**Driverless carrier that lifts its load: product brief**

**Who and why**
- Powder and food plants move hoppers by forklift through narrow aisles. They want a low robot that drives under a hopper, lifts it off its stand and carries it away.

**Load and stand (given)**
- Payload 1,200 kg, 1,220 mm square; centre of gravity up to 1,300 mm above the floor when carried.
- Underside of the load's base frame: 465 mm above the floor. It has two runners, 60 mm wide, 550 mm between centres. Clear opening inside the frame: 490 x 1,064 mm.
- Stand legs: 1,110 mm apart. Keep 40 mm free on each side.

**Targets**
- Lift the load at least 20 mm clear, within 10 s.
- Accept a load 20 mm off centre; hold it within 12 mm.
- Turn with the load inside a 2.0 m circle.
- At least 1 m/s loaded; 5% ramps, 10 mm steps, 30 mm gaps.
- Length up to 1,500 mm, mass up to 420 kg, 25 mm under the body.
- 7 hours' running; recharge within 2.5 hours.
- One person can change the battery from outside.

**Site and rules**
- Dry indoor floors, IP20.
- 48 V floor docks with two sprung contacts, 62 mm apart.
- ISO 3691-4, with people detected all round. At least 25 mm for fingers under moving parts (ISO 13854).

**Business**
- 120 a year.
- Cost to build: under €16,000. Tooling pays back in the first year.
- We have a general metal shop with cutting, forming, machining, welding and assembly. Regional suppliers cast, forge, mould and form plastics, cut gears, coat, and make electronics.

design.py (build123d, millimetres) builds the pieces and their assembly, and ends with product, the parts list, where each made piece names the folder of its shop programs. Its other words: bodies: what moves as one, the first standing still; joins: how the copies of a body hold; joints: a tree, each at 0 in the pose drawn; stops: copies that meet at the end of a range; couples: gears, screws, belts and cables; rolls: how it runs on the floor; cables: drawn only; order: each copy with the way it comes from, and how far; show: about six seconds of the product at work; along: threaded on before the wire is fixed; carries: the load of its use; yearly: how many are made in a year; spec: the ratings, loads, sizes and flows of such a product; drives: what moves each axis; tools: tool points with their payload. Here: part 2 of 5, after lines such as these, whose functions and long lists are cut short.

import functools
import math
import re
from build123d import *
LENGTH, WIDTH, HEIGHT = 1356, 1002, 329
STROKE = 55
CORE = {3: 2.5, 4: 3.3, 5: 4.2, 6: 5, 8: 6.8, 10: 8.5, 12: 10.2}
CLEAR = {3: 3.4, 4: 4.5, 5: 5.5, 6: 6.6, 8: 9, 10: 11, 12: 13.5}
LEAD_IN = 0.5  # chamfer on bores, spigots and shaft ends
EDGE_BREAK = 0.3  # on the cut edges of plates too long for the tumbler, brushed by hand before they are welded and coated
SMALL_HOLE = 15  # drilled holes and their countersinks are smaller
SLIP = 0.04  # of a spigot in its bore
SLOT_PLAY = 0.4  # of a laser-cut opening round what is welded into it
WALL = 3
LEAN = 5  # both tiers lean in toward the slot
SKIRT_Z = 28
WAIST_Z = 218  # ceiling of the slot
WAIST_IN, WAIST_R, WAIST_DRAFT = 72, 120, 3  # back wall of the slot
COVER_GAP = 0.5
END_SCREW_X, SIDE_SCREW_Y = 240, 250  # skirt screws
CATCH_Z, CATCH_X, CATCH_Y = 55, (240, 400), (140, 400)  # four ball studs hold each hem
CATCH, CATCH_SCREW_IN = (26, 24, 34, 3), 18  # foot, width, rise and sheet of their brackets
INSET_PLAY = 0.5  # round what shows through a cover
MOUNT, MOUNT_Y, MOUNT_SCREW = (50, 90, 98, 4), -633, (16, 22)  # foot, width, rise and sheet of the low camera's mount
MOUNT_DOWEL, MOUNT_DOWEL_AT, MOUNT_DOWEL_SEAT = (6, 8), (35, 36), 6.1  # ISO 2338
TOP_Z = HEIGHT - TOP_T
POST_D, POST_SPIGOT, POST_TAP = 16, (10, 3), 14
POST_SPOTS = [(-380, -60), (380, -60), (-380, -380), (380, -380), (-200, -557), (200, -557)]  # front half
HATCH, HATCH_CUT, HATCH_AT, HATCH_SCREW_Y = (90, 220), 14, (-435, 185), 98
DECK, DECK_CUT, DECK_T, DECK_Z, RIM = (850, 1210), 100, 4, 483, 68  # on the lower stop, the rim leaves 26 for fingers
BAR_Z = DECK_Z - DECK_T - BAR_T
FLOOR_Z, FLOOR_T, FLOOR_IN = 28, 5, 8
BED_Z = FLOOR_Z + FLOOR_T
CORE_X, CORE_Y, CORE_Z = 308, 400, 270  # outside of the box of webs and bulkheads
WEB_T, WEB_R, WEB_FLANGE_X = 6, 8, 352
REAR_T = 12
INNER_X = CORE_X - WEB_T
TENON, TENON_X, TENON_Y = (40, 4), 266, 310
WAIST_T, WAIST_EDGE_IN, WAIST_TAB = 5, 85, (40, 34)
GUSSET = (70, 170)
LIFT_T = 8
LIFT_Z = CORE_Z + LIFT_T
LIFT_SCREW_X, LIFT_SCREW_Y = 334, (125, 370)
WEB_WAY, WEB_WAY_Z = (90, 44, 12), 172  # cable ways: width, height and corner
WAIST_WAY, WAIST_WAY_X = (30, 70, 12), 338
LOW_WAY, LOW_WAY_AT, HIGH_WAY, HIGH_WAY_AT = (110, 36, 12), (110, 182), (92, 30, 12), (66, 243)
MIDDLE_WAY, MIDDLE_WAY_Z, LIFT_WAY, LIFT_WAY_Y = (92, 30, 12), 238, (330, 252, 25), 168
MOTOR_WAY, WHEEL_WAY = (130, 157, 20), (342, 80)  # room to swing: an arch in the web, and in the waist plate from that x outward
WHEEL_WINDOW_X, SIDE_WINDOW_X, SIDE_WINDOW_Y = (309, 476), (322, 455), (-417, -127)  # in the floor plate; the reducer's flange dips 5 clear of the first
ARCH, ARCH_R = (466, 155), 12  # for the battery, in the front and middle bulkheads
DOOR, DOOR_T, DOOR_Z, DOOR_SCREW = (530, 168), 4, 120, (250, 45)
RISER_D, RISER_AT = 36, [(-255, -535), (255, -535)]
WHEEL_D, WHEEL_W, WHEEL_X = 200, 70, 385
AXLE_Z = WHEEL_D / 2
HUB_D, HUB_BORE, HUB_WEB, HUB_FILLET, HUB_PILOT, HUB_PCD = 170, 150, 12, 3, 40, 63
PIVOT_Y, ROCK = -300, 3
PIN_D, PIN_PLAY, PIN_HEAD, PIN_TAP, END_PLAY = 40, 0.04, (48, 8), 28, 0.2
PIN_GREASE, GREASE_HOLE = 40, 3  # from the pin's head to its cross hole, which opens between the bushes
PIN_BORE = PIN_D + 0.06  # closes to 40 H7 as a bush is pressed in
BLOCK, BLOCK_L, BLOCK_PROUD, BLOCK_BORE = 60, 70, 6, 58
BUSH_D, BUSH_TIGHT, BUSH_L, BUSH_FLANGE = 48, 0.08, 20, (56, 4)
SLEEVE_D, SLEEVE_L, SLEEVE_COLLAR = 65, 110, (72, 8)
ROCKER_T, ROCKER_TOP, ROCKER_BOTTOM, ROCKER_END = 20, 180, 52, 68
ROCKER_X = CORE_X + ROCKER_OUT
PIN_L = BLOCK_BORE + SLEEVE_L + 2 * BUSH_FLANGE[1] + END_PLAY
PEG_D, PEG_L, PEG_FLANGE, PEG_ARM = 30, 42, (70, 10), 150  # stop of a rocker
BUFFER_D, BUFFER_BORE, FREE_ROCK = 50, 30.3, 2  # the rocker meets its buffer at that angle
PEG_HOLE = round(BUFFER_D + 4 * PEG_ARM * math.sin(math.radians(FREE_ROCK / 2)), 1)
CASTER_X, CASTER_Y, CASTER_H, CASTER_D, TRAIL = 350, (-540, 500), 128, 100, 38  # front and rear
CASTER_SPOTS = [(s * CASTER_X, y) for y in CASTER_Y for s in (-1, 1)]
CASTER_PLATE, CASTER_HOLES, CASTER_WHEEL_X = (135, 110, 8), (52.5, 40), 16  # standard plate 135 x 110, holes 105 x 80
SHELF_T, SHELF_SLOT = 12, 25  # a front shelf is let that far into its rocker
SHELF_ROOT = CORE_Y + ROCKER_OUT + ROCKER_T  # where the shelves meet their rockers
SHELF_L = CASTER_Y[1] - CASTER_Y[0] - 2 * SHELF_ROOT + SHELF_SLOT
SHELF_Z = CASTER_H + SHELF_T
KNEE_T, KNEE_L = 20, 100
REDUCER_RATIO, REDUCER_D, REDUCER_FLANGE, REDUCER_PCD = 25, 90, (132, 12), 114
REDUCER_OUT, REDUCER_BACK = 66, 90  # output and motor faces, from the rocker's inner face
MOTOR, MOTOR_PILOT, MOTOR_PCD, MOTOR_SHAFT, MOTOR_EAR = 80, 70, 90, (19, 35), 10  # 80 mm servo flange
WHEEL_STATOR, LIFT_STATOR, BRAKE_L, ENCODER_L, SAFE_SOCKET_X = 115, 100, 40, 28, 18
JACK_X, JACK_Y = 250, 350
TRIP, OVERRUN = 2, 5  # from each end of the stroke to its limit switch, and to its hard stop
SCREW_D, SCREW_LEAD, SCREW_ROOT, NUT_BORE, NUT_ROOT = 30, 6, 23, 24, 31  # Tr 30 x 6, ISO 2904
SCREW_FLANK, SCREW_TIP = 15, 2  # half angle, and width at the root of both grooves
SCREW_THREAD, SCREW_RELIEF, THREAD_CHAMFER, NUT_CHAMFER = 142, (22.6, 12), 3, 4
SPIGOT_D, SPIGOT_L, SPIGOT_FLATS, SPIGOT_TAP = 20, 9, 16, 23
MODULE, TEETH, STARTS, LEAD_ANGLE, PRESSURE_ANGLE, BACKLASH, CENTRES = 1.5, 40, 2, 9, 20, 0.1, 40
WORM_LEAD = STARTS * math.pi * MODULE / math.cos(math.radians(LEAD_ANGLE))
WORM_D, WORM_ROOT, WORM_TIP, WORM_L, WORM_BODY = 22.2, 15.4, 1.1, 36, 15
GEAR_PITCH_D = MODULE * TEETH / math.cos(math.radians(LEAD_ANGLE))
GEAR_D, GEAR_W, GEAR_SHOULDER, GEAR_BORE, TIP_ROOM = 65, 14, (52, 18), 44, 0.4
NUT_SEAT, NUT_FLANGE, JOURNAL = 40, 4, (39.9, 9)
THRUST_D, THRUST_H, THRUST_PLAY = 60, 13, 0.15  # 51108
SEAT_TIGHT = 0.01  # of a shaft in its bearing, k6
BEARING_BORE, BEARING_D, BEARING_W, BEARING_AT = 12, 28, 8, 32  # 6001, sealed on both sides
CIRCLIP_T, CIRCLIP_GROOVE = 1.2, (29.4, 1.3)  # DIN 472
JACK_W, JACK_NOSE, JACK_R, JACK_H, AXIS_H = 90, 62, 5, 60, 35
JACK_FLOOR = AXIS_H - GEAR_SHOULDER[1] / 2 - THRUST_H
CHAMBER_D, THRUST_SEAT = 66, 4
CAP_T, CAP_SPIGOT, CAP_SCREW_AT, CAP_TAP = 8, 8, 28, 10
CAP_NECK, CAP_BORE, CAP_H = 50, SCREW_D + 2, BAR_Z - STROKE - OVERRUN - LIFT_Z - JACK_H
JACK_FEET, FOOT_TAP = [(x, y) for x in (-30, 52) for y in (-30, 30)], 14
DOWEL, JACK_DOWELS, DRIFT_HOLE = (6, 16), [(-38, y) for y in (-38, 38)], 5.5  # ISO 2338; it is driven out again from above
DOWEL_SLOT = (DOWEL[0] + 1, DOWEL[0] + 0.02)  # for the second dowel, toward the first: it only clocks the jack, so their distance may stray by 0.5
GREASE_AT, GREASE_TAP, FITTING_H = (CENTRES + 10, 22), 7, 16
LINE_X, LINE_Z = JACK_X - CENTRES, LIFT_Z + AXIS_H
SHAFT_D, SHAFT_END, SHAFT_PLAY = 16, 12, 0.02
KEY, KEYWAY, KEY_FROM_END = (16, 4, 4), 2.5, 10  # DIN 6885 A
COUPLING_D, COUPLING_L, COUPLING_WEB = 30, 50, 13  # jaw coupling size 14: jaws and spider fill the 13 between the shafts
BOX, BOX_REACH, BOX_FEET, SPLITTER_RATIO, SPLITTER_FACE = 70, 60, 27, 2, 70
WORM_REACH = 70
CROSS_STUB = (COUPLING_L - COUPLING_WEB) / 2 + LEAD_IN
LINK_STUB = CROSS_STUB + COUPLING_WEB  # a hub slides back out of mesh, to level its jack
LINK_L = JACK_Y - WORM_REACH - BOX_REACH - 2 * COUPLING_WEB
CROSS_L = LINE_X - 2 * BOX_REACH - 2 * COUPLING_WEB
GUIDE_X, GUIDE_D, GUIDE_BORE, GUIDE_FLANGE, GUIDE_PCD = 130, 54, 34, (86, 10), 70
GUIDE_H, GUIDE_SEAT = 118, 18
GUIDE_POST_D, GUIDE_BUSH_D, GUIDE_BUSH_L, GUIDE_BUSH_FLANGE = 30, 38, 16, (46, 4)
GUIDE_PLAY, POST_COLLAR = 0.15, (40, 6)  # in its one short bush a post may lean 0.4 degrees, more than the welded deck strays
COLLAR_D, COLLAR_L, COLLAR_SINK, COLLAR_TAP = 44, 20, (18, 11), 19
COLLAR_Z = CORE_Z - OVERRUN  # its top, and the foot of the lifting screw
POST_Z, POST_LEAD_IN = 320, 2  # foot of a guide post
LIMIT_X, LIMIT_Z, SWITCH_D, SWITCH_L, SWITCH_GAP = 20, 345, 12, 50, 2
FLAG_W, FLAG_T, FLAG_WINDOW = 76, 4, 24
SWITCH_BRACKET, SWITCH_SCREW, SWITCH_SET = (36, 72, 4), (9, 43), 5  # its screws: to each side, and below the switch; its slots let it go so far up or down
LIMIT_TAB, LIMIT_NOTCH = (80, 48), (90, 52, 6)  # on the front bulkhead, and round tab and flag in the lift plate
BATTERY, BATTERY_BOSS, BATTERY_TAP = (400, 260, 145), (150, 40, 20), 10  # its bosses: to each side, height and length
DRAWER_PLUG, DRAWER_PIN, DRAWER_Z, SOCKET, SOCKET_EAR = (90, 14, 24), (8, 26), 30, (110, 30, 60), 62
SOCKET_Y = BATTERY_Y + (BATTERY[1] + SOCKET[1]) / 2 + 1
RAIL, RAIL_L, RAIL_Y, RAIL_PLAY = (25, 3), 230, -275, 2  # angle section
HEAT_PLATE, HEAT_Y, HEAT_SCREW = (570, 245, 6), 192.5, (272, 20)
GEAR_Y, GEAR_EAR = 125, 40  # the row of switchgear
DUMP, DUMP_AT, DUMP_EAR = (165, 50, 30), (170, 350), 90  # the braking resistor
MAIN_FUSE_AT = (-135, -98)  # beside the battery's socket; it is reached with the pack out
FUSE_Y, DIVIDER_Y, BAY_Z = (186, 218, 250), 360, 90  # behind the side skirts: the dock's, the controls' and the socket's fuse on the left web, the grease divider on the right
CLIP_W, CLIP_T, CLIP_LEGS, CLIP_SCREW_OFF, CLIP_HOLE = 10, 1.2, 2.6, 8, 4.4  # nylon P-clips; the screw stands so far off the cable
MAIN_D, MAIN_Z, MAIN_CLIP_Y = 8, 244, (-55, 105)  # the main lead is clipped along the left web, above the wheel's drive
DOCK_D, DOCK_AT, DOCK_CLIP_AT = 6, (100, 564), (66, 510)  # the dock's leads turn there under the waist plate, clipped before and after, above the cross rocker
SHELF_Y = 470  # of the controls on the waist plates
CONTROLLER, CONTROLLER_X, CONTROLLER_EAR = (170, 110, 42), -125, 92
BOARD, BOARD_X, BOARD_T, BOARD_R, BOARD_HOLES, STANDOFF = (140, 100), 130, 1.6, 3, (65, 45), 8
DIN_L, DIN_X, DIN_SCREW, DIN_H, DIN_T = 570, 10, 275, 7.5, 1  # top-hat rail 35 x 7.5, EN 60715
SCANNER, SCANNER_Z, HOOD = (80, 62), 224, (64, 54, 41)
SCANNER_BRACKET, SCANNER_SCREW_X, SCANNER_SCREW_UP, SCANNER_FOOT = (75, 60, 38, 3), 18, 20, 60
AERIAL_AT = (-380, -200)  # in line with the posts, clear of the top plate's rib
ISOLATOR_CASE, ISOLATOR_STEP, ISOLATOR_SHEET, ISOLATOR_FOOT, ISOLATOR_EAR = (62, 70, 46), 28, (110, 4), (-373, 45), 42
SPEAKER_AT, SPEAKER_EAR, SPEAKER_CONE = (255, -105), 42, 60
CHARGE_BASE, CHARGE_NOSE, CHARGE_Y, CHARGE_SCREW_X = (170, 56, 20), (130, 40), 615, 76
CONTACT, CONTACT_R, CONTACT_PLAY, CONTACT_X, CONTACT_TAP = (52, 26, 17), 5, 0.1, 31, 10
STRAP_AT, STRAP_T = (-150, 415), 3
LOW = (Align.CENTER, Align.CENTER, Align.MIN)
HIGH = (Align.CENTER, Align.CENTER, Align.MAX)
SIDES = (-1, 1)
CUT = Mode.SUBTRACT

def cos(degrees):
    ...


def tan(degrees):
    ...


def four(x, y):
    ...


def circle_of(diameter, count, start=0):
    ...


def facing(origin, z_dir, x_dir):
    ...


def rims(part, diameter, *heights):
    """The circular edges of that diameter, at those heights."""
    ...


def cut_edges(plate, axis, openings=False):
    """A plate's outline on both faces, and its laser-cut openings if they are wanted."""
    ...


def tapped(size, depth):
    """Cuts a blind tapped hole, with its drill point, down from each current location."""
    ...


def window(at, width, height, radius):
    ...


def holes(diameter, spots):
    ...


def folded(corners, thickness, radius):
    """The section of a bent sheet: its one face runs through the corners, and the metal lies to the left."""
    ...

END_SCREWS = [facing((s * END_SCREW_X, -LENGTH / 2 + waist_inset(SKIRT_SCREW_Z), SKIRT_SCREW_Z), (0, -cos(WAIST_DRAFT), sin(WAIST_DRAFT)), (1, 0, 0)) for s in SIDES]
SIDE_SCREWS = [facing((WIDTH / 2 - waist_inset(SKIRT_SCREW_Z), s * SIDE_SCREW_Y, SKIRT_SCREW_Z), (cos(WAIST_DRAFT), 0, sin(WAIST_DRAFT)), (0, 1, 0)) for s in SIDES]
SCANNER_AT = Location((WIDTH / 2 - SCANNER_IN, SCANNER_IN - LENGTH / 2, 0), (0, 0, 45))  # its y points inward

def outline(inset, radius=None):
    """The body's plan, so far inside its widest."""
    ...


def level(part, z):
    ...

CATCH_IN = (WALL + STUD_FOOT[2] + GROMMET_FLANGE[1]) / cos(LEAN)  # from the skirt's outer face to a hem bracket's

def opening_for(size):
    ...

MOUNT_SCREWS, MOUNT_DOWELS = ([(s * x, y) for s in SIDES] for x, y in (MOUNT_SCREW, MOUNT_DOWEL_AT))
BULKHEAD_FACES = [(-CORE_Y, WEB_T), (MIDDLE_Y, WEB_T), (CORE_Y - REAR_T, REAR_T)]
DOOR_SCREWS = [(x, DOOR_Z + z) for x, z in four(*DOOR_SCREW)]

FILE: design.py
BATTERY_SCREWS = [(s * BATTERY_BOSS[0], BED_Z + BATTERY_BOSS[1]) for s in SIDES]
DUMP_SCREWS = [(DUMP_AT[0] + s * DUMP_EAR, DUMP_AT[1]) for s in SIDES]
HEAT_SCREWS = [(x, HEAT_Y + y) for x, y in four(*HEAT_SCREW)]
CHARGE_SCREWS = [(s * CHARGE_SCREW_X, CHARGE_Y) for s in SIDES]
SOCKET_SCREWS = [(s * SOCKET_EAR, SOCKET_Y) for s in SIDES]
MAIN_FUSE_SCREWS = [(MAIN_FUSE_AT[0] + s * GEAR_EAR, MAIN_FUSE_AT[1]) for s in SIDES]
SWITCH_SCREWS = [(i * LIMIT_X + j * SWITCH_SCREW[0], LIMIT_Z - SWITCH_SCREW[1]) for i in SIDES for j in SIDES]
SPEAKER_SCREWS = [(SPEAKER_AT[0], SPEAKER_AT[1] + s * SPEAKER_EAR) for s in SIDES]
LIFT_SCREWS = [spot for y in LIFT_SCREW_Y for spot in four(LIFT_SCREW_X, y)]
ISOLATOR_SCREWS = [(ISOLATOR_FOOT[0], HATCH_AT[1] + s * ISOLATOR_FOOT[1]) for s in SIDES]
BOARD_SPOTS = [(BOARD_X + x, y - SHELF_Y) for x, y in four(*BOARD_HOLES)]
CONTROLLER_SCREWS = [(CONTROLLER_X + x, y - SHELF_Y) for x, y in four(CONTROLLER_EAR, 35)]
DIN_SCREWS = [(DIN_X + s * DIN_SCREW, SHELF_Y) for s in SIDES]
SCANNER_FEET = [SCANNER_AT * Pos(s * SCANNER_SCREW_X, SCANNER[0] / 2 + SCANNER_FOOT, WAIST_Z + SCANNER_BRACKET[3]) for s in SIDES]


def catch(turn, reach, aside):
    return Rot(0, 0, turn) * Pos(reach - (BED_Z - SKIRT_Z) * tan(LEAN) - CATCH_IN, aside, BED_Z)


# The hem brackets of the front, right, rear and left skirt
CATCHES = [catch(half + turn, reach, s * aside) for half in (0, 180) for turn, reach, row in ((-90, LENGTH / 2, CATCH_X), (0, WIDTH / 2, CATCH_Y)) for aside in row for s in SIDES]
CATCH_SCREWS = [place * Pos(-CATCH_SCREW_IN, 0, CATCH[3]) for place in CATCHES]
MOUNT_AT = Pos(0, MOUNT_Y, BED_Z)
FLOOR_DOWELS = [MOUNT_AT * Pos(x, y, MOUNT[3] - MOUNT_DOWEL[1]) for x, y in MOUNT_DOWELS]
# A clip's cable runs along its y, and its screw stands on its x
MAIN_CLIPS = [facing((-INNER_X, y, MAIN_Z), (1, 0, 0), (0, 0, -1)) for y in MAIN_CLIP_Y]
DOCK_CLIPS = [facing((s * x, y, WAIST_Z - WAIST_T), (0, 0, -1), way) for s in SIDES for x, y, way in ((DOCK_CLIP_AT[0], DOCK_AT[1], (0, 1, 0)), (DOCK_AT[0], DOCK_CLIP_AT[1], (s, 0, 0)))]
MAIN_CLIP_SCREWS, DOCK_CLIP_SCREWS = ([clip * Pos(d / 2 + CLIP_SCREW_OFF, 0, CLIP_LEGS) for clip in clips] for clips, d in ((MAIN_CLIPS, MAIN_D), (DOCK_CLIPS, DOCK_D)))


def plan_of(places):
    return [(place.position.X, place.position.Y) for place in places]


def floor_plate_blank():
    with BuildPart() as plate:
        with BuildSketch():
            outline(FLOOR_IN)
            holes(2 * (TRAIL + CASTER_D / 2 + 14), CASTER_SPOTS)
            for s in SIDES:
                window((s * sum(WHEEL_WINDOW_X) / 2, 0), WHEEL_WINDOW_X[1] - WHEEL_WINDOW_X[0], WHEEL_D + 14, 12)  # the wheel comes in from below
                window((s * sum(SIDE_WINDOW_X) / 2, sum(SIDE_WINDOW_Y) / 2), SIDE_WINDOW_X[1] - SIDE_WINDOW_X[0], SIDE_WINDOW_Y[1] - SIDE_WINDOW_Y[0], 20)
            window((0, 500), 420, 130, 25)
            window((0, CHARGE_Y), *opening_for(CHARGE_NOSE), CONTACT_R + INSET_PLAY)
            with Locations(*four(CORE_X - WEB_T / 2, TENON_Y)):
                Rectangle(WEB_T + SLOT_PLAY, TENON[0] + SLOT_PLAY, mode=CUT)
            for y, t in BULKHEAD_FACES:
                with Locations(*[(s * TENON_X, y + t / 2) for s in SIDES]):
                    Rectangle(TENON[0] + SLOT_PLAY, t + SLOT_PLAY, mode=CUT)
            holes(SPEAKER_CONE + 4, [SPEAKER_AT])
            holes(5, [*SOCKET_SCREWS, *CHARGE_SCREWS, STRAP_AT, *plan_of(CATCH_SCREWS), *[(x, MOUNT_Y + y) for x, y in MOUNT_SCREWS]])
            holes(4, SPEAKER_SCREWS + HEAT_SCREWS + DUMP_SCREWS + MAIN_FUSE_SCREWS)
            holes(MOUNT_DOWEL_SEAT, plan_of(FLOOR_DOWELS))
        extrude(amount=FLOOR_T)
    return plate.part


def make_floor_plate():
    with BuildPart() as plate:
        add(floor_plate_blank())
        chamfer(cut_edges(plate, Axis.Z, openings=True), EDGE_BREAK)
        chamfer(level(plate, 0).filter_by(lambda e: e.is_closed and e.length < math.pi * SMALL_HOLE), EDGE_BREAK)  # where drills and taps come out
    return plate.part


def make_web():
    """Side of the frame, with a flange for the lift plate. It has the holes of both sides, so one piece serves for each."""
    section = folded([(INNER_X, BED_Z), (INNER_X, CORE_Z), (WEB_FLANGE_X, CORE_Z)][::-1], WEB_T, WEB_R)
    with BuildPart() as web:
        extrude(Plane.XZ * section, amount=CORE_Y, both=True)
        with Locations(*[(INNER_X + WEB_T / 2, s * TENON_Y, BED_Z) for s in SIDES]):
            Box(WEB_T, TENON[0], TENON[1], align=HIGH)
        with BuildSketch(Plane.YZ.offset(INNER_X)):
            with Locations((0, BED_Z)):
                RectangleRounded(MOTOR_WAY[0], 2 * MOTOR_WAY[1], MOTOR_WAY[2])
            with Locations(*[(-screw.position.Y, screw.position.Z) for screw in MAIN_CLIP_SCREWS]):
                Circle(4 / 2)
            with Locations(*[(y, BAY_Z + s * GEAR_EAR) for y in (*[-y for y in FUSE_Y], DIVIDER_Y) for s in SIDES]):
                Circle(4 / 2)
            for s in SIDES:
                with Locations((s * PIVOT_Y, AXLE_Z)):
                    Rectangle(BLOCK + SLOT_PLAY, BLOCK + SLOT_PLAY)
                with Locations((s * HATCH_AT[1], WEB_WAY_Z)):
                    RectangleRounded(*WEB_WAY)
                with Locations((s * (PIVOT_Y + PEG_ARM), AXLE_Z)):
                    Circle((PEG_D + SLOT_PLAY) / 2)
        extrude(amount=WEB_T, mode=CUT)
        with Locations(*[(x, y, CORE_Z) for x, y in LIFT_SCREWS if x > 0]):
            Hole(6 / 2)
    return web.part


def bulkhead_outline():
    with Locations((0, BED_Z)):
        Rectangle(2 * INNER_X, CORE_Z - BED_Z, align=(Align.CENTER, Align.MIN))
    with Locations(*[(s * TENON_X, BED_Z) for s in SIDES]):
        Rectangle(*TENON, align=(Align.CENTER, Align.MAX))


def arch():
    """Over the battery, with a cable way in its beam."""
    bulkhead_outline()
    window((0, BED_Z), ARCH[0], 2 * ARCH[1], ARCH_R)
    window((0, MIDDLE_WAY_Z), *MIDDLE_WAY)


def make_front_bulkhead():
    with BuildPart() as plate:
        with BuildSketch(Plane.XZ):
            arch()
            with Locations((0, CORE_Z)):
                Rectangle(*LIMIT_TAB, align=(Align.CENTER, Align.MIN))
            holes(6, DOOR_SCREWS)
            holes(5, SWITCH_SCREWS)
        extrude(amount=-WEB_T)
    return plate.part


def make_middle_bulkhead():
    with BuildPart() as plate:
        with BuildSketch(Plane.XZ):
            arch()
        extrude(amount=-WEB_T)
    return plate.part


def make_battery_door():
    """Shuts the frame in front of the battery, and holds the pack in its socket."""
    with BuildPart() as door:
        with BuildSketch(Plane.XZ):
            with Locations((0, DOOR_Z)):
                RectangleRounded(*DOOR, ARCH_R)
            holes(CLEAR[6], DOOR_SCREWS + BATTERY_SCREWS)
        extrude(amount=DOOR_T)
    return door.part


def make_rear_bulkhead():
    with BuildPart() as plate:
        with BuildSketch(Plane.XZ):
            bulkhead_outline()
            with Locations((0, AXLE_Z)):
                Rectangle(BLOCK + SLOT_PLAY, BLOCK + SLOT_PLAY, mode=CUT)
            holes(PEG_D + SLOT_PLAY, [(PEG_ARM, AXLE_Z)])
            for s in SIDES:  # cable ways below and above the waist plate
                window((s * LOW_WAY_AT[0], LOW_WAY_AT[1]), *LOW_WAY)
                window((s * HIGH_WAY_AT[0], HIGH_WAY_AT[1]), *HIGH_WAY)
            window((-220, 100), 100, 90, 20)
        extrude(amount=-REAR_T)
    return plate.part


def make_pivot_gusset():
    with BuildPart() as plate:
        with BuildSketch(Plane.YZ):
            Polygon((0, 0), (0, GUSSET[1]), (-15, GUSSET[1]), (-GUSSET[0], AXLE_Z + BLOCK / 2 - BED_Z + 10), (-GUSSET[0], 0), align=None)
        extrude(amount=WEB_T / 2, both=True)
    return plate.part


def make_pivot_block():
    """Seat of a pivot pin; z = 0 is the face that the rocker's bush runs against. Face and bore, 40 H7, are cut in the welded frame."""
    with BuildPart() as block:
        Box(BLOCK, BLOCK, BLOCK_L, align=HIGH)
        Hole(PIN_D / 2, BLOCK_BORE)
        Hole(CLEAR[12] / 2)
        chamfer(rims(block, PIN_D, 0), 1)
    return block.part


def make_waist_plate():
    """Half of the shelf round the frame. It carries the skirts, the top plate and the controls, and has the holes of both ends."""
    t, half, long = WAIST_T, WAIST_TAB[0] / 2, WAIST_TAB[1]
    back = WAIST_IN + WALL / cos(WAIST_DRAFT) - WAIST_EDGE_IN  # the skirt's inner face, from the plate's edge
    tab = folded([(-back + long * tan(WAIST_DRAFT), -long), (-back, 0), (-t, 0)], t, t)
    roots = [Location((s * END_SCREW_X, WAIST_EDGE_IN - LENGTH / 2, 0), (0, 0, -90)) for s in SIDES]
    roots += [Location((s * (WIDTH / 2 - WAIST_EDGE_IN), -SIDE_SCREW_Y, 0), (0, 0, 90 - 90 * s)) for s in SIDES]
    with BuildPart() as plate:
        with BuildSketch():
            outline(WAIST_EDGE_IN, WAIST_R + WAIST_IN - WAIST_EDGE_IN)
            Rectangle(2 * CORE_X, 2 * CORE_Y, mode=CUT)
            with Locations((0, -COVER_GAP)):
                Rectangle(WIDTH, LENGTH, align=(Align.CENTER, Align.MIN), mode=CUT)
            for s in SIDES:
                window((s * WIDTH / 2, 0), WIDTH - 2 * WHEEL_WAY[0], WHEEL_WAY[1], 10)
            holes(POST_SPIGOT[0] + 0.3, POST_SPOTS)
            holes(5, [(-x, -y) for x, y in ISOLATOR_SCREWS + DIN_SCREWS] + plan_of(SCANNER_FEET))
            holes(4, CONTROLLER_SCREWS + [(-x, -y) for x, y in plan_of(DOCK_CLIP_SCREWS)])
            holes(3, BOARD_SPOTS)
            holes(8, [AERIAL_AT])
            holes(RISER_D, RISER_AT)
            window((WAIST_WAY_X, -HATCH_AT[1]), *WAIST_WAY)
        extrude(amount=-t)
        for root in roots:
            extrude(root * (Plane.XZ * tab), amount=half, both=True)
        with Locations(*[Pos(0, 0, -WAIST_Z) * place for place in (*END_SCREWS, SIDE_SCREWS[0], Rot(0, 0, 180) * SIDE_SCREWS[1])]):
            Cylinder(5 / 2, 2 * (WALL + t + 1), mode=CUT)
    return plate.part


def make_top_post():
    with BuildPart() as post:
        Cylinder(POST_D / 2, TOP_Z - WAIST_Z, align=LOW)
        Cylinder(POST_SPIGOT[0] / 2, POST_SPIGOT[1], align=HIGH)
        chamfer(rims(post, POST_D, TOP_Z - WAIST_Z) + rims(post, POST_SPIGOT[0], -POST_SPIGOT[1]), LEAD_IN)
        with Locations((0, 0, TOP_Z - WAIST_Z)):
            tapped(5, POST_TAP)
    return post.part


def make_battery_rail():
    leg, t = RAIL
    with BuildPart() as rail:
        with BuildSketch():
            Polygon((0, 0), (leg, 0), (leg, t), (t, t), (t, leg), (0, leg), align=None)
        extrude(amount=RAIL_L / 2, both=True)
    return rail.part


# ---------------------------------------------------------------- running gear

def side_rocker_blank():
    """Carries the drive unit at y = 0. A caster's shelf sits in the slot of its nose, welded all round with a fillet of leg 10, and has a knee above it."""
    nose, under = -SHELF_ROOT, CASTER_H - SHELF_T
    with BuildPart() as rocker:
        with BuildSketch(Plane.YZ) as side:
            Polygon((nose, under), (nose + 25, ROCKER_BOTTOM), (-90, ROCKER_BOTTOM), (-45, BED_Z + 4), (ROCKER_END, BED_Z + 4),
                    (ROCKER_END, ROCKER_TOP - 12), (-120, ROCKER_TOP), (nose, ROCKER_TOP), align=None)
            fillet(side.vertices().group_by(Axis.X)[-1], ROCKER_END - 10)
            fillet(side.vertices().filter_by(lambda v: nose < v.X < -40), 20)
            holes(REDUCER_D, [(0, AXLE_Z)])
            holes(CLEAR[8], [(y, AXLE_Z + z) for y, z in circle_of(REDUCER_PCD, 6)])
            holes(SLEEVE_D + SLOT_PLAY, [(PIVOT_Y, AXLE_Z)])
            holes(PEG_HOLE, [(PIVOT_Y + PEG_ARM, AXLE_Z)])
            with Locations((nose, CASTER_H + SHELF_T / 2)):
                Rectangle(2 * SHELF_SLOT, SHELF_T + SLOT_PLAY, mode=CUT)
        extrude(amount=ROCKER_T / 2, both=True)
        chamfer(rims(rocker, REDUCER_D, AXLE_Z), 1)
    return rocker.part


def make_side_rocker():
    with BuildPart() as rocker:
        add(side_rocker_blank())
        chamfer(cut_edges(rocker, Axis.X), EDGE_BREAK)
    return rocker.part


def cross_rocker_blank():
    end, arch, under = CASTER_X + CASTER_PLATE[0] / 2, CASTER_X - 105, CASTER_H - 8
    with BuildPart() as rocker:
        with BuildSketch(Plane.XZ) as side:
            half = [(arch - 25, ROCKER_BOTTOM), (arch + 5, under), (end, under), (end, ROCKER_TOP - 15), (CASTER_X, ROCKER_TOP), (arch + 20, ROCKER_TOP), (arch - 95, ROCKER_TOP - 25)]
            Polygon(*half, *[(-x, z) for x, z in reversed(half)], align=None)
            fillet(side.vertices().filter_by(lambda v: abs(v.X) < end), 20)
            holes(SLEEVE_D + SLOT_PLAY, [(0, AXLE_Z)])
            holes(PEG_HOLE, [(PEG_ARM, AXLE_Z)])
        extrude(amount=-ROCKER_T)
    return rocker.part


def make_cross_rocker():
    with BuildPart() as rocker:
        add(cross_rocker_blank())
        chamfer(cut_edges(rocker, Axis.Y), EDGE_BREAK)
    return rocker.part


def make_caster_shelf():
    """Its holes lie off centre: it is welded on by its long end at the front, and by its short end at the rear."""
    with BuildPart() as shelf:
        with BuildSketch():
            with Locations((0, (SHELF_SLOT - sum(CASTER_Y)) / 2)):
                RectangleRounded(CASTER_PLATE[0], SHELF_L, 4)
            holes(10, four(*CASTER_HOLES))
        extrude(amount=SHELF_T)
    return shelf.part


def make_shelf_knee():
    rise = ROCKER_TOP - SHELF_Z - 4
    with BuildPart() as knee:
        with BuildSketch(Plane.YZ):
            Polygon((0, 0), (KNEE_L, 0), (KNEE_L, 8), (15, rise), (0, rise), align=None)
        extrude(amount=KNEE_T / 2, both=True)
    return knee.part


def make_rocker_sleeve():
    with BuildPart() as sleeve:
        Cylinder(SLEEVE_D / 2, SLEEVE_L, align=LOW)
        Cylinder(SLEEVE_COLLAR[0] / 2, SLEEVE_COLLAR[1], align=LOW)
        Hole(BUSH_D / 2)
        chamfer(rims(sleeve, BUSH_D, 0, SLEEVE_L) + rims(sleeve, SLEEVE_D, SLEEVE_L), 1)
    return sleeve.part


def make_bush():
    """Flanged bronze bush of the rockers; its flange bears on z = 0."""
    with BuildPart() as bush:
        Cylinder(BUSH_FLANGE[0] / 2, BUSH_FLANGE[1], align=LOW)
        Cylinder((BUSH_D + BUSH_TIGHT) / 2, BUSH_L, align=HIGH)
        Hole(PIN_BORE / 2)
        chamfer(rims(bush, PIN_BORE, BUSH_FLANGE[1], -BUSH_L) + rims(bush, BUSH_D + BUSH_TIGHT, -BUSH_L), LEAD_IN)
    return bush.part


def grease_port(depth):
    """Cuts a drilling down from each current location, tapped M6 at its mouth."""
    Cylinder(6 / 2, GREASE_TAP, align=HIGH, mode=CUT)
    Cylinder(CORE[6] / 2, depth, align=HIGH, mode=CUT)


def make_pivot_pin():
    """Its end is drawn against the floor of the block's bore, which leaves the rocker its end play. A nipple in its head greases both bushes."""
    with BuildPart() as pin:
        Cylinder((PIN_D - PIN_PLAY) / 2, PIN_L, align=LOW)
        with Locations((0, 0, PIN_L)):
            Cylinder(PIN_HEAD[0] / 2, PIN_HEAD[1], align=LOW)
        chamfer(rims(pin, PIN_D - PIN_PLAY, 0) + rims(pin, PIN_HEAD[0], PIN_L + PIN_HEAD[1]), 1)
        with Locations(Rot(180, 0, 0)):
            tapped(12, PIN_TAP)
        with Locations((0, 0, PIN_L + PIN_HEAD[1])):
            grease_port(PIN_HEAD[1] + PIN_GREASE + GREASE_HOLE)
        with Locations(Location((0, 0, PIN_L - PIN_GREASE), (0, 90, 0))):
            Cylinder(GREASE_HOLE / 2, PIN_D, align=LOW, mode=CUT)
    return pin.part


HUB_FACE = WHEEL_X - ROCKER_X - REDUCER_OUT  # the wheel's middle, from the reducer's output face


def make_wheel_hub():
    """A cup over the reducer's nose; z = 0 bears on the output flange."""
    inner, outer = HUB_FACE - WHEEL_W / 2, HUB_FACE + WHEEL_W / 2
    with BuildPart() as hub:
        with Locations((0, 0, HUB_FACE)):
            Cylinder(HUB_D / 2, WHEEL_W)
        Cylinder(HUB_BORE / 2, WHEEL_W, align=HIGH, mode=CUT)
        with Locations((0, 0, HUB_WEB)):
            Cylinder(HUB_BORE / 2, WHEEL_W, align=LOW, mode=CUT)
        fillet(rims(hub, HUB_BORE, 0, HUB_WEB), HUB_FILLET)
        Hole(HUB_PILOT / 2)
        chamfer(rims(hub, HUB_BORE, inner, outer) + rims(hub, HUB_PILOT, 0), 1)
        with Locations(*circle_of(HUB_PCD, 6)):
            Hole(CLEAR[8] / 2)
    return hub.part


def make_tyre():
    with BuildPart() as tyre:
        Cylinder(WHEEL_D / 2, WHEEL_W)
        fillet(tyre.edges().filter_by(GeomType.CIRCLE), 5)
        Hole(HUB_D / 2)
    return tyre.part


def make_rocker_stop():
    """Stands in a wider hole of its rocker. On a 15 degree slope the loaded frame leans on each side's with 4 kN; the flange spreads that in the web."""
    with BuildPart() as peg:
        Cylinder(PEG_D / 2, PEG_L, align=LOW)
        Cylinder(PEG_FLANGE[0] / 2, PEG_FLANGE[1], align=LOW)
        Cylinder(PEG_D / 2, WEB_T, align=HIGH)
        chamfer(rims(peg, PEG_D, PEG_L, -WEB_T), 1)
    return peg.part


def make_stop_buffer():
    """Bonded on a rocker's stop. The last degree squeezes it 2.6, with about 6 kN."""
    return ring(BUFFER_D, BUFFER_BORE, PEG_L - PEG_FLANGE[1])


# Twin-wheel swivel caster: z = 0 is the top of its plate, and the wheels trail toward +y.
CASTER_AXLE = Pos(0, TRAIL, CASTER_D / 2 - CASTER_H)
RACE_D, RACE_Z = 84, -19


def make_caster_plate():
    with BuildPart() as plate:
        with BuildSketch():
            RectangleRounded(CASTER_PLATE[0], CASTER_PLATE[1], 10)
            holes(CLEAR[10], four(*CASTER_HOLES))
        extrude(amount=-CASTER_PLATE[2])
        Cylinder(RACE_D / 2 - 6, -RACE_Z, align=HIGH)
    return plate.part


def make_caster_fork():
    axle, cheek = CASTER_AXLE.position, 2 * CASTER_WHEEL_X
    with BuildPart() as fork:
        with Locations((0, 0, -CASTER_PLATE[2] - 1)):  # outer ring of the swivel race, and the crown
            Cylinder(RACE_D / 2, -RACE_Z - CASTER_PLATE[2] + 6, align=HIGH)
        Cylinder(RACE_D / 2 - 5.95, -RACE_Z, align=HIGH, mode=CUT)
        with BuildSketch(Plane.YZ.offset(cheek), Plane.YZ.offset(-cheek - 6)) as leg:
            Polygon((-24, RACE_Z - 1), (-24, RACE_Z - 10), (axle.Y - 8, axle.Z - 18), (axle.Y + 22, axle.Z - 14), (axle.Y + 8, RACE_Z - 25), (24, RACE_Z - 1), align=None)
            fillet(leg.vertices().sort_by(Axis.Y)[:2], 12)
        extrude(amount=6)
        with Locations(CASTER_AXLE * Rot(0, 90, 0)):
            Cylinder(15 / 2, 2 * cheek + 12)
            Cylinder(10, 2)
        with BuildSketch(Plane.YZ.offset(cheek + 6), Plane.YZ.offset(-cheek - 11)):
            with Locations((axle.Y, axle.Z)):
                RegularPolygon(10, 6)
        extrude(amount=5)
    return fork.part


def make_caster_wheel():
    width = 2 * CASTER_WHEEL_X - 2.2
    with BuildPart() as wheel:
        Cylinder(CASTER_D / 2, width)
        fillet(wheel.edges().filter_by(GeomType.CIRCLE), 4)
        with BuildSketch(Plane.XY.offset(width / 2 - 3), Plane.XY.offset(-width / 2)):
            Circle(36)
            Circle(20, mode=CUT)
        extrude(amount=3, mode=CUT)
        Hole(15.06 / 2)
    return wheel.part


def keyed(diameter, low, high, key_at, key=KEY, keyway=KEYWAY):
    """A bought unit's shaft along z with its key, which faces -x."""
    with Locations((0, 0, low)):
        Cylinder(diameter / 2, high - low, align=LOW)
    with BuildSketch(Plane.YZ.offset(keyway - diameter / 2)) as keys:
        with Locations(*[(0, z) for z in key_at]):
            SlotOverall(key[0], key[1], rotation=90)
    extrude(keys.sketch, amount=-key[2])


def keyed_bore(diameter, low, high, key=KEY, keyway=KEYWAY):
    with Locations((0, 0, low)):
        Cylinder(diameter / 2, high - low, align=LOW, mode=CUT)
        Box(diameter / 2 + key[2] - keyway + 0.3, key[1], high - low, align=(Align.MAX, Align.CENTER, Align.MIN), mode=CUT)


# Servo motor: z = 0 is its flange, the shaft points along +z, and the sockets along +y.
MOTOR_KEY = ((25, 6, 6), 3.5)
MOTOR_SCREWS = circle_of(MOTOR_PCD, 4, 45)
SOCKET_H, TAP_DEPTH = 16, 14


def motor_sockets(stator):
    """Power, brake and encoder."""
    return [(0, MOTOR / 2 + SOCKET_H, z) for z in (20 - stator, -stator - BRAKE_L / 2, -stator - BRAKE_L - ENCODER_L / 2)]


def safe_socket(stator):
    """The second channel of a wheel's encoder."""
    return SAFE_SOCKET_X, *motor_sockets(stator)[2][1:]


def motor_section():
    with BuildSketch() as section:
        RectangleRounded(MOTOR, MOTOR, 6)
        with Locations(*circle_of(MOTOR_PCD + 14, 4, 45)):
            RectangleRounded(22, 22, 6, mode=CUT)
    return section.sketch


def socket(at, diameter):
    with Locations(Location(at, (-90, 0, 0))):
        Cylinder(diameter / 2, SOCKET_H + 6 + abs(at[0]), align=HIGH)


def motor(stator):
    with BuildPart() as case:
        extrude(motor_section(), amount=-stator)
        with BuildSketch():
            RectangleRounded(MOTOR, MOTOR, 6)
            holes(CLEAR[6], MOTOR_SCREWS)
        extrude(amount=-MOTOR_EAR)
        Cylinder((MOTOR_PILOT - 0.02) / 2, 3, align=LOW)
        with Locations((0, 0, -18)):
            Cylinder(22.5, stator - 30, align=HIGH, mode=CUT)
        Hole(20.06 / 2)
        socket(motor_sockets(stator)[0], 22)
    return case.part


def rotor(stator):
    with BuildPart() as shaft:
        keyed(MOTOR_SHAFT[0], 0, MOTOR_SHAFT[1], [20], *MOTOR_KEY)
        Cylinder(10, stator + BRAKE_L + 12, align=HIGH)
        with Locations((0, 0, -18.1)):
            Cylinder(22, stator - 30.2, align=HIGH)  # magnets
        with Locations((0, 0, -stator - 10)):
            Cylinder(28, 5, align=HIGH)  # brake disc
        with Locations((0, 0, -stator - BRAKE_L - 10)):
            Cylinder(20, 2, align=HIGH)  # code disc
    return shaft.part


def make_wheel_motor():
    return motor(WHEEL_STATOR)


def make_wheel_rotor():
    return rotor(WHEEL_STATOR)


def make_lift_motor():
    return motor(LIFT_STATOR)


def make_lift_rotor():
    return rotor(LIFT_STATOR)


def make_brake():
    with BuildPart() as brake:
        extrude(motor_section(), amount=-BRAKE_L)
        with Locations((0, 0, -9.8)):
            Cylinder(29, 5.4, align=HIGH, mode=CUT)
        Hole(11)
        socket(motor_sockets(0)[1], 12)
    return brake.part


def encoder(*sockets):
    with BuildPart() as cap:
        Cylinder(36, ENCODER_L, align=HIGH)
        fillet(cap.edges().group_by(Axis.Z)[0], 4)
        for at in sockets:
            socket(at, 16)
        Cylinder(24, 16, align=HIGH, mode=CUT)
    return cap.part


def make_wheel_encoder():
    return encoder(motor_sockets(-BRAKE_L)[2], safe_socket(-BRAKE_L))


def make_lift_encoder():
    return encoder(motor_sockets(-BRAKE_L)[2])


def motor_adapter(face, thickness):
    """The square of a gearbox that a motor bolts to from below; its face is at that z."""
    with BuildSketch(Plane.XY.offset(face)) as square:
        RectangleRounded(MOTOR, MOTOR, 6)
    extrude(square.sketch, amount=thickness)
    with Locations((0, 0, face)):
        Cylinder(MOTOR_PILOT / 2, 4, align=LOW, mode=CUT)
        with Locations(*MOTOR_SCREWS):
            Cylinder(6 / 2, TAP_DEPTH, align=LOW, mode=CUT)

# Planetary wheel reducer: z = 0 bears on the rocker's inner face, and the output points along +z.
REDUCER_NOSE, REDUCER_BEARING, REDUCER_BEARING_Z = 58, (45, 75, 16), (-12, 32)


def make_reducer():
    with BuildPart() as case:
        Cylinder((REDUCER_D - 0.03) / 2, REDUCER_NOSE, align=LOW)
        chamfer(case.edges().group_by(Axis.Z)[-1], 1)
        Cylinder(REDUCER_FLANGE[0] / 2, REDUCER_FLANGE[1], align=HIGH)
        Cylinder(REDUCER_D / 2, REDUCER_BACK - 26, align=HIGH)
        motor_adapter(-REDUCER_BACK, 26)
        with Locations((0, 0, -50)):
            Cylinder(REDUCER_BEARING[1] / 2, 2 * REDUCER_BACK, align=LOW, mode=CUT)
        with Locations((0, 0, REDUCER_OUT - 18)):
            Cylinder(80.1 / 2, 20, align=LOW, mode=CUT)
        Hole(34.06 / 2)
        with Locations(*circle_of(REDUCER_PCD, 6)):
            Hole(8 / 2)
    return case.part


def make_reducer_bearing():
    with BuildPart() as bearing:
        Cylinder(REDUCER_BEARING[1] / 2, REDUCER_BEARING[2], align=LOW)
        Hole(REDUCER_BEARING[0] / 2 + 0.02)
    return bearing.part


def make_reducer_output():
    with BuildPart() as output:
        with Locations((0, 0, REDUCER_OUT)):
            Cylinder(40, 17.95, align=HIGH)
            Cylinder((HUB_PILOT - 0.03) / 2, 6, align=LOW)
            chamfer(output.edges().group_by(Axis.Z)[-1], 1)
            Cylinder(REDUCER_BEARING[0] / 2, 80, align=HIGH)
            with Locations(*circle_of(HUB_PCD, 6)):
                Cylinder(8 / 2, 15, align=HIGH, mode=CUT)
        with Locations((0, 0, -48)):  # planet carrier
            Cylinder(35, 35.95, align=LOW)
            Cylinder(9.5, 20, align=LOW, mode=CUT)
    return output.part


def gearbox_input(face):
    """The hub that takes a motor's shaft, whose flange is at that z."""
    with Locations((0, 0, face + 5)):
        Cylinder(17, 33, align=LOW)
    keyed_bore(MOTOR_SHAFT[0], face, face + MOTOR_SHAFT[1], *MOTOR_KEY)


def make_reducer_input():
    with BuildPart() as sun:
        gearbox_input(-REDUCER_BACK)
        with Locations((0, 0, 38 - REDUCER_BACK)):
            Cylinder(9, 23.95, align=LOW)
    return sun.part


# ---------------------------------------------------------------- lift

JACK_TURNS = [0, 180, 0, 180]  # each worm lies inboard of its screw
JACKS = [Location((x, y, LIFT_Z), (0, 0, turn)) for (x, y), turn in zip(four(JACK_X, JACK_Y), JACK_TURNS)]
JACK_SCREWS = [jack * Pos(x, y, 0) for jack in JACKS for x, y in JACK_FEET]
DOWELS = [jack * Pos(x, y, -LIFT_T) for jack in JACKS for x, y in JACK_DOWELS]
BOX_SCREWS = [(centre + x, y) for centre in (0, -LINE_X, LINE_X) for x, y in four(BOX_FEET, BOX_FEET)]
GUIDE_SCREWS = [(x + u, y + v) for x, y in four(GUIDE_X, JACK_Y) for u, v in circle_of(GUIDE_PCD, 4, 45)]
SCREW_L = BAR_Z - COLLAR_Z
DOWEL_SEAT = DOWEL[1] - LIFT_T + 2


def make_lift_plate():
    with BuildPart() as plate:
        with BuildSketch():
            RectangleRounded(2 * WEB_FLANGE_X, 2 * CORE_Y + 10, 15)
            for s in SIDES:
                window((0, s * LIFT_WAY_Y), *LIFT_WAY)
            for spot in four(272, 175):
                window(spot, 50, 220, 20)
            holes(SCREW_D + 4, four(JACK_X, JACK_Y))
            holes(GUIDE_D + SLOT_PLAY, four(GUIDE_X, JACK_Y))
            holes(CLEAR[6], LIFT_SCREWS + BOX_SCREWS + plan_of(JACK_SCREWS))
            holes(6, GUIDE_SCREWS)
            holes(DOWEL[0], plan_of(DOWELS))
            window((0, -CORE_Y), *LIMIT_NOTCH)
        extrude(amount=LIFT_T)
    return plate.part


def make_jack_housing():
    """The screw stands on z, and the worm lies along y."""
    with BuildPart() as housing:
        with BuildSketch():
            with Locations((-JACK_W / 2, 0)):
                RectangleRounded(JACK_W / 2 + JACK_NOSE, JACK_W, JACK_R, align=(Align.MIN, Align.CENTER))
        extrude(amount=JACK_H)
        with Locations((0, 0, JACK_H)):
            Hole(CHAMBER_D / 2, JACK_H - JACK_FLOOR - THRUST_SEAT)
            Hole(THRUST_D / 2, JACK_H - JACK_FLOOR)
            Hole(NUT_SEAT / 2)
            chamfer(rims(housing, CHAMBER_D, JACK_H) + rims(housing, THRUST_D, JACK_FLOOR + THRUST_SEAT), LEAD_IN)
            with Locations(*four(CAP_SCREW_AT, CAP_SCREW_AT)):
                tapped(5, CAP_TAP)
            with Locations(GREASE_AT):
                grease_port(JACK_H - AXIS_H)
        with Locations(*[Location((x, y, 0), (180, 0, 0)) for x, y in JACK_FEET]):
            tapped(6, FOOT_TAP)
        with BuildSketch():
            with Locations(JACK_DOWELS[0]):
                Circle(DOWEL[0] / 2)
            with Locations(JACK_DOWELS[1]):
                SlotOverall(*DOWEL_SLOT, rotation=90)
        extrude(amount=DOWEL_SEAT, mode=CUT)
        with Locations(*JACK_DOWELS):
            Hole(DRIFT_HOLE / 2)
        with Locations(*[Location((CENTRES, s * JACK_W / 2, AXIS_H), (-90 * s, 0, 0)) for s in SIDES]):
            Hole(BEARING_D / 2)  # bored right through: the worm's shoulders and two circlips locate its bearings
            Cone(BEARING_D / 2, BEARING_D / 2 + LEAD_IN, LEAD_IN, align=HIGH, mode=CUT)
            with Locations((0, 0, BEARING_AT + BEARING_W - JACK_W / 2)):
                Cylinder(CIRCLIP_GROOVE[0] / 2, CIRCLIP_GROOVE[1], align=LOW, mode=CUT)
    return housing.part


NUT_FACES = (-GEAR_SHOULDER[1] / 2, GEAR_SHOULDER[1] / 2 + NUT_FLANGE)  # where its thrust bearings bear, from the wheel's middle
NUT_ENDS = [z + s * (THRUST_H + JOURNAL[1]) for s, z in zip(SIDES, NUT_FACES)]
NUT_GREASE = [SCREW_LEAD * (3 * s + 0.25) for s in SIDES]  # on +y, from between each bearing's washers into the thread's groove
CAP_SEAT = AXIS_H + NUT_FACES[1] + THRUST_H + THRUST_PLAY - JACK_H  # where the upper thrust bearing bears, from the cap's underside
CAP_JOURNAL = AXIS_H + NUT_ENDS[1] + 2 - JACK_H


def make_jack_cap():
    """Its neck closes round the thread, to keep dust out, and is the lower stop, so the motor's force stays within the jack."""
    with BuildPart() as cap:
        Cylinder(JACK_W / 2, CAP_T, align=LOW)
        Cylinder(CAP_NECK / 2, CAP_H, align=LOW)
        Cylinder((CHAMBER_D - SLIP) / 2, CAP_SPIGOT, align=HIGH)
        with Locations((0, 0, CAP_SEAT)):
            Cylinder(THRUST_D / 2, CAP_SEAT + CAP_SPIGOT, align=HIGH, mode=CUT)
        Cylinder(NUT_SEAT / 2, CAP_JOURNAL, align=LOW, mode=CUT)
        Hole(CAP_BORE / 2)
        chamfer(rims(cap, JACK_W, CAP_T) + rims(cap, CAP_NECK, CAP_H) + rims(cap, CHAMBER_D - SLIP, -CAP_SPIGOT) + rims(cap, NUT_SEAT, CAP_SEAT) + rims(cap, THRUST_D, -CAP_SPIGOT), LEAD_IN)
        with Locations(*four(CAP_SCREW_AT, CAP_SCREW_AT)):
            Hole(CLEAR[5] / 2)
    return cap.part


def thread_turn(root, crest, tip, flank, lead):
    """One right-hand turn of a trapezoid groove from the root's diameter past the crest's; it starts on +x at z = 0."""
    a, b = root / 2, crest / 2 + math.copysign(0.5, crest - root)
    mouth = tip / 2 + abs(b - a) * tan(flank)
    with BuildPart() as turn:
        with BuildSketch(Plane.XZ):
            Polygon((a, -tip / 2), (b, -mouth), (b, mouth), (a, tip / 2), align=None)
        sweep(path=Edge.make_helix(lead, lead, a), is_frenet=True)
    return turn.part


def cut_thread(turn, pitch, first, last):
    for k in range(first, last + 1):
        add(Pos(0, 0, k * pitch) * turn, mode=CUT)


def keyway(z, diameter=SHAFT_END):
    """A closed keyway that faces -x, in a shaft along z."""
    with BuildSketch(Plane.YZ.offset(KEYWAY - diameter / 2)) as slot:
        with Locations((0, z)):
            SlotOverall(KEY[0], KEY[1], rotation=90)
    extrude(slot.sketch, amount=-KEY[2], mode=CUT)


WORM_IDLE = BEARING_AT + BEARING_W


def make_worm():
    """Two starts, right-handed; a groove faces the wheel, on +x, at z = 0."""
    with BuildPart() as worm:
        Cylinder(WORM_D / 2, WORM_L)
        chamfer(worm.edges().filter_by(GeomType.CIRCLE), THREAD_CHAMFER)
        cut_thread(thread_turn(WORM_ROOT, WORM_D, WORM_TIP, PRESSURE_ANGLE, WORM_LEAD), WORM_LEAD / STARTS, -6, 4)
        Cylinder(WORM_BODY / 2, 2 * BEARING_AT)
        Cylinder((BEARING_BORE + SEAT_TIGHT) / 2, 2 * WORM_IDLE)
        Cylinder((SHAFT_END - SHAFT_PLAY) / 2, WORM_REACH, align=LOW)
        chamfer(rims(worm, BEARING_BORE + SEAT_TIGHT, -WORM_IDLE) + rims(worm, SHAFT_END - SHAFT_PLAY, WORM_REACH), LEAD_IN)
        keyway(WORM_REACH - KEY_FROM_END)
    return worm.part


def gap_side(radius, z, side):
    """The angle, from the middle of a gap in the wheel, to which the worm's thread sweeps at that radius and height."""
    pitch, tip = GEAR_PITCH_D / 2, WORM_D / 2 + TIP_ROOM
    reach = math.acos(min(1, (CENTRES - math.sqrt(tip ** 2 - z ** 2)) / radius))

    def swept(turn):
        depth = CENTRES - radius * math.cos(turn)
        half = (WORM_LEAD / STARTS - WORM_TIP + BACKLASH) / 2 - (min(math.hypot(depth, z), WORM_D / 2) - WORM_ROOT / 2) * tan(PRESSURE_ANGLE)
        return side * (turn - (radius * math.sin(turn) - WORM_LEAD * math.atan2(z, depth) / math.tau) / pitch) + half / pitch

    return side * max(swept(reach * k / 30) for k in range(-30, 31))


def tooth_gap():
    """One gap of the worm wheel, on +x."""
    with BuildPart() as gap:
        for z in [(GEAR_W + 0.4) * k / 6 for k in range(-3, 4)]:
            root = CENTRES - math.sqrt((WORM_D / 2 + TIP_ROOM) ** 2 - z ** 2)
            radii = [root + (GEAR_D / 2 + 0.2 - root) * (k / 6) ** 1.5 for k in range(7)]
            left, right = ([Vector(r).rotate(Axis.Z, math.degrees(gap_side(r, z, side))) for r in radii] for side in SIDES)
            with BuildSketch(Plane.XY.offset(z)):
                with BuildLine():
                    Spline(*left)
                    Line(left[-1], right[-1])
                    Spline(*reversed(right))
                    Line(right[0], left[0])
                make_face()
        loft()
    return gap.part


def make_worm_wheel():
    """Throated to its worm, so the teeth bear along a line; z = 0 is its middle, and a tooth stands on +x."""
    gap = tooth_gap()
    with BuildPart() as wheel:
        Cylinder(GEAR_D / 2, GEAR_W)
        Torus(CENTRES, WORM_ROOT / 2 + TIP_ROOM, mode=CUT)
        with PolarLocations(0, TEETH, 180 / TEETH):
            add(gap, mode=CUT)
        Cylinder(GEAR_SHOULDER[0] / 2, GEAR_SHOULDER[1])
        keyed_bore(GEAR_BORE, -GEAR_W, GEAR_W)
    return wheel.part


def make_lifting_nut():
    """Keyed in the worm wheel, whose middle is z = 0, and hung on it by its flange. Grease reaches the thread through each thrust bearing and a cross hole."""
    with BuildPart() as nut:
        with Locations((0, 0, sum(NUT_FACES) / 2)):
            Cylinder(JOURNAL[0] / 2, NUT_ENDS[1] - NUT_ENDS[0])
            Cylinder((NUT_SEAT + SEAT_TIGHT) / 2, NUT_ENDS[1] - NUT_ENDS[0] - 2 * JOURNAL[1] - 2)
        with Locations((0, 0, NUT_FACES[1])):
            Cylinder(GEAR_SHOULDER[0] / 2, NUT_FLANGE, align=HIGH)
            Cylinder((GEAR_BORE - SHAFT_PLAY) / 2, NUT_FACES[1] - NUT_FACES[0] - LEAD_IN, align=HIGH)
        Hole(NUT_BORE / 2)
        chamfer(rims(nut, JOURNAL[0], *NUT_ENDS), LEAD_IN)
        chamfer(rims(nut, NUT_BORE, *NUT_ENDS), NUT_CHAMFER)
        cut_thread(thread_turn(NUT_ROOT, NUT_BORE, SCREW_TIP, SCREW_FLANK, SCREW_LEAD), SCREW_LEAD, -6, 6)
        keyway(0, GEAR_BORE)
        with Locations(*[Location((0, 0, z), (-90, 0, 0)) for z in NUT_GREASE]):
            Cylinder(GREASE_HOLE / 2, NUT_SEAT, align=LOW, mode=CUT)
    return nut.part


SCREW_PHASE = (LINE_Z - COLLAR_Z + SCREW_LEAD / 2) % SCREW_LEAD  # height of a groove on +x, half a lead from the nut's


def flatted_spigot(z):
    """Stands on that height, for a slot in the deck's bar; it is tapped for a deck screw."""
    with Locations((0, 0, z)):
        Cylinder(SPIGOT_D / 2, SPIGOT_L - 1, align=LOW)
        with Locations((0, 0, SPIGOT_L)):
            Cone(SPIGOT_D / 2, SPIGOT_D / 2 - 1, 1, align=HIGH)
            tapped(10, SPIGOT_TAP)
        with Locations(*[(s * SPIGOT_FLATS, 0) for s in SIDES]):
            Box(SPIGOT_FLATS, SPIGOT_D, SPIGOT_L, align=LOW, mode=CUT)


def make_lifting_screw():
    """Its lower end is z = 0. The flats at the top stop it turning; its tapped hole there also takes an M10 eye bolt, seated on the deck, to hoist the robot."""
    with BuildPart() as screw:
        Cylinder(SCREW_D / 2, SCREW_THREAD, align=LOW)
        chamfer(screw.edges().filter_by(GeomType.CIRCLE), THREAD_CHAMFER)
        cut_thread(Pos(0, 0, SCREW_PHASE) * thread_turn(SCREW_ROOT, SCREW_D, SCREW_TIP, SCREW_FLANK, SCREW_LEAD), SCREW_LEAD, -1, SCREW_THREAD // SCREW_LEAD)
        with Locations((0, 0, SCREW_THREAD)):
            Cylinder(SCREW_RELIEF[0] / 2, SCREW_RELIEF[1], align=LOW)
        with Locations((0, 0, SCREW_L)):
            Cylinder(SCREW_D / 2, SCREW_L - SCREW_THREAD - SCREW_RELIEF[1], align=HIGH)
        flatted_spigot(SCREW_L)
        with Locations(Rot(180, 0, 0)):
            tapped(10, COLLAR_TAP)
    return screw.part


def line_shaft(length, stub):
    with BuildPart() as shaft:
        Cylinder(SHAFT_D / 2, length - 2 * stub)
        Cylinder((SHAFT_END - SHAFT_PLAY) / 2, length)
        chamfer(rims(shaft, SHAFT_END - SHAFT_PLAY, -length / 2, length / 2), LEAD_IN)
        for s in SIDES:
            keyway(s * (length / 2 - KEY_FROM_END))
    return shaft.part


def make_link_shaft():
    return line_shaft(LINK_L, LINK_STUB)


def make_cross_shaft():
    return line_shaft(CROSS_L, CROSS_STUB)


def make_key():
    with BuildPart() as key:
        with BuildSketch(Plane.YZ.offset(KEYWAY - SHAFT_END / 2)):
            SlotOverall(KEY[0], KEY[1], rotation=90)
        extrude(amount=-KEY[2])
    return key.part


def make_coupling():
    """Jaw coupling: two keyed hubs and the spider between them."""
    with BuildPart() as coupling:
        Cylinder(COUPLING_D / 2, COUPLING_L)
        chamfer(coupling.edges().filter_by(GeomType.CIRCLE), 1)
        with PolarLocations(COUPLING_D / 2, 8):
            Box(3, 3, COUPLING_WEB, mode=CUT)
        keyed_bore(SHAFT_END, COUPLING_WEB / 2, COUPLING_L / 2)
        keyed_bore(SHAFT_END, -COUPLING_L / 2, -COUPLING_WEB / 2)
    return coupling.part


# Cube gearboxes: the through shaft lies along x and the input comes up along z; both y faces are tapped.
CUBE_FEET = [Location((x, s * BOX / 2, z), (-90 * s, 0, 0)) for s in SIDES for x, z in four(BOX_FEET, BOX_FEET)]


def cube_case():
    Box(BOX, BOX, BOX)
    Box(BOX - 18, BOX - 30, BOX - 18, mode=CUT)
    Cylinder(22, BOX + 4, rotation=(0, 90, 0))
    Cylinder(22, BOX - 18, rotation=(0, 90, 0), mode=CUT)
    Cylinder(15.04 / 2, 2 * BOX, rotation=(0, 90, 0), mode=CUT)
    with Locations(*CUBE_FEET):
        Cylinder(6 / 2, TAP_DEPTH, align=HIGH, mode=CUT)


def make_bevel_box():
    with BuildPart() as case:
        cube_case()
        with Locations((0, 0, 9 - BOX / 2)):
            Cylinder(22, 11, align=HIGH)
        Cylinder(15.04 / 2, BOX, align=HIGH, mode=CUT)
    return case.part


def make_splitter():
    with BuildPart() as case:
        cube_case()
        with Locations((0, 0, -BOX / 2)):
            Cylinder(30, 10, align=HIGH)
        motor_adapter(-SPLITTER_FACE, SPLITTER_FACE - BOX / 2 - 10)
        Cylinder(34.06 / 2, SPLITTER_FACE, align=HIGH, mode=CUT)
    return case.part


def bevel_gear():
    """Pitch cone of a mitre gear on the -z axis."""
    with Locations((0, 0, -12.3)):
        Cone(18, 12, 6, align=HIGH)
    with Locations((0, 0, -18.3)):
        Cylinder(12, 7.65, align=HIGH)


def box_shaft():
    """Through shaft along z, with its gear."""
    with BuildPart() as shaft:
        keyed(SHAFT_END - SHAFT_PLAY, -BOX_REACH, BOX_REACH, [s * (BOX_REACH - KEY_FROM_END) for s in SIDES])
        Cylinder(15 / 2, BOX + 4)
        bevel_gear()
    return shaft.part


def make_bevel_output():
    return box_shaft()


def make_splitter_output():
    return box_shaft()


def make_bevel_input():
    with BuildPart() as shaft:
        keyed(SHAFT_END - SHAFT_PLAY, -BOX_REACH, -BOX / 2, [KEY_FROM_END - BOX_REACH])
        with Locations((0, 0, -20)):
            Cylinder(15 / 2, BOX / 2 - 18, align=HIGH)
        bevel_gear()
    return shaft.part


def make_splitter_input():
    with BuildPart() as shaft:
        gearbox_input(-SPLITTER_FACE)
        with Locations((0, 0, 38 - SPLITTER_FACE)):
            Cylinder(9, 8, align=LOW)
        bevel_gear()
    return shaft.part


def make_guide_housing():
    """z = 0 bears on the lift plate; the bush is pressed into its top."""
    with BuildPart() as guide:
        with Locations((0, 0, -LIFT_T)):
            Cylinder(GUIDE_D / 2, GUIDE_H + LIFT_T, align=LOW)
        Cylinder(GUIDE_FLANGE[0] / 2, GUIDE_FLANGE[1], align=LOW)
        Hole(GUIDE_BORE / 2)
        with Locations((0, 0, GUIDE_H)):
            Cylinder(GUIDE_BUSH_D / 2, GUIDE_SEAT, align=HIGH, mode=CUT)
        chamfer(rims(guide, GUIDE_BUSH_D, GUIDE_H) + rims(guide, GUIDE_D, GUIDE_H, -LIFT_T), 1)
        with Locations(*circle_of(GUIDE_PCD, 4, 45)):
            Hole(CLEAR[6] / 2)
    return guide.part


def make_guide_bush():
    """Its flange bears on z = 0."""
    with BuildPart() as bush:
        Cylinder(GUIDE_BUSH_FLANGE[0] / 2, GUIDE_BUSH_FLANGE[1], align=LOW)
        Cylinder(GUIDE_BUSH_D / 2, GUIDE_BUSH_L, align=HIGH)
        Hole(GUIDE_POST_D / 2)
        chamfer(rims(bush, GUIDE_POST_D, GUIDE_BUSH_FLANGE[1], -GUIDE_BUSH_L) + rims(bush, GUIDE_BUSH_D, -GUIDE_BUSH_L), LEAD_IN)
    return bush.part


POST_L = BAR_Z - POST_Z


def make_guide_post():
    """Its collar is drawn against the deck's bar, whose slot stops it turning. It is fitted on the bench, and goes in and out with the deck."""
    with BuildPart() as post:
        Cylinder((GUIDE_POST_D - GUIDE_PLAY) / 2, POST_L, align=LOW)
        with Locations((0, 0, POST_L)):
            Cylinder(POST_COLLAR[0] / 2, POST_COLLAR[1], align=HIGH)
        chamfer(rims(post, GUIDE_POST_D - GUIDE_PLAY, 0), POST_LEAD_IN)
        flatted_spigot(POST_L)
    return post.part


def make_stop_collar():
    """Upper stop of the lift: under the lifting screw, it meets the lift plate right below the jack."""
    with BuildPart() as collar:
        Cylinder(COLLAR_D / 2, COLLAR_L, align=HIGH)
        chamfer(collar.edges().filter_by(GeomType.CIRCLE), LEAD_IN)
        with Locations(Location((0, 0, -COLLAR_L), (180, 0, 0))):
            CounterBoreHole(CLEAR[10] / 2, COLLAR_SINK[0] / 2, COLLAR_SINK[1])
    return collar.part


def make_limit_flag():
    """Welded to the deck's front bar; z = 0 is level with the switches. Through the stroke it covers both, so a broken lead stops the lift too.

    Past the top of the stroke its lower left edge uncovers one, and past the bottom its window uncovers the other; 3 further, on the hard stop, four fifths of the face are free."""
    x, top, low = FLAG_W / 2, DECK_Z - DECK_T - LIMIT_Z, -OVERRUN - SWITCH_D
    with BuildPart() as flag:
        with BuildSketch(Plane.XZ):
            Polygon((-x, top), (-x, -TRIP), (0, -TRIP), (0, low), (x, low), (x, top), align=None)
            window((LIMIT_X, STROKE + TRIP + FLAG_WINDOW / 2), FLAG_WINDOW, FLAG_WINDOW, 2)
        extrude(amount=-FLAG_T)
    return flag.part


def make_switch_bracket():
    """Its slots set where its switch trips. With the front cover off, its screws are reached under the top plate. The origin is on the switch's axis."""
    width, height, t = SWITCH_BRACKET
    with BuildPart() as bracket:
        with BuildSketch():
            with Locations((0, -SWITCH_SCREW[1] / 2)):
                RectangleRounded(width, height, 4)
            holes(SWITCH_D, [(0, 0)])  # M12 x 1
            with Locations(*[(s * SWITCH_SCREW[0], -SWITCH_SCREW[1]) for s in SIDES]):
                SlotCenterToCenter(2 * SWITCH_SET, CLEAR[5], rotation=90, mode=CUT)
        extrude(amount=t)
    return bracket.part
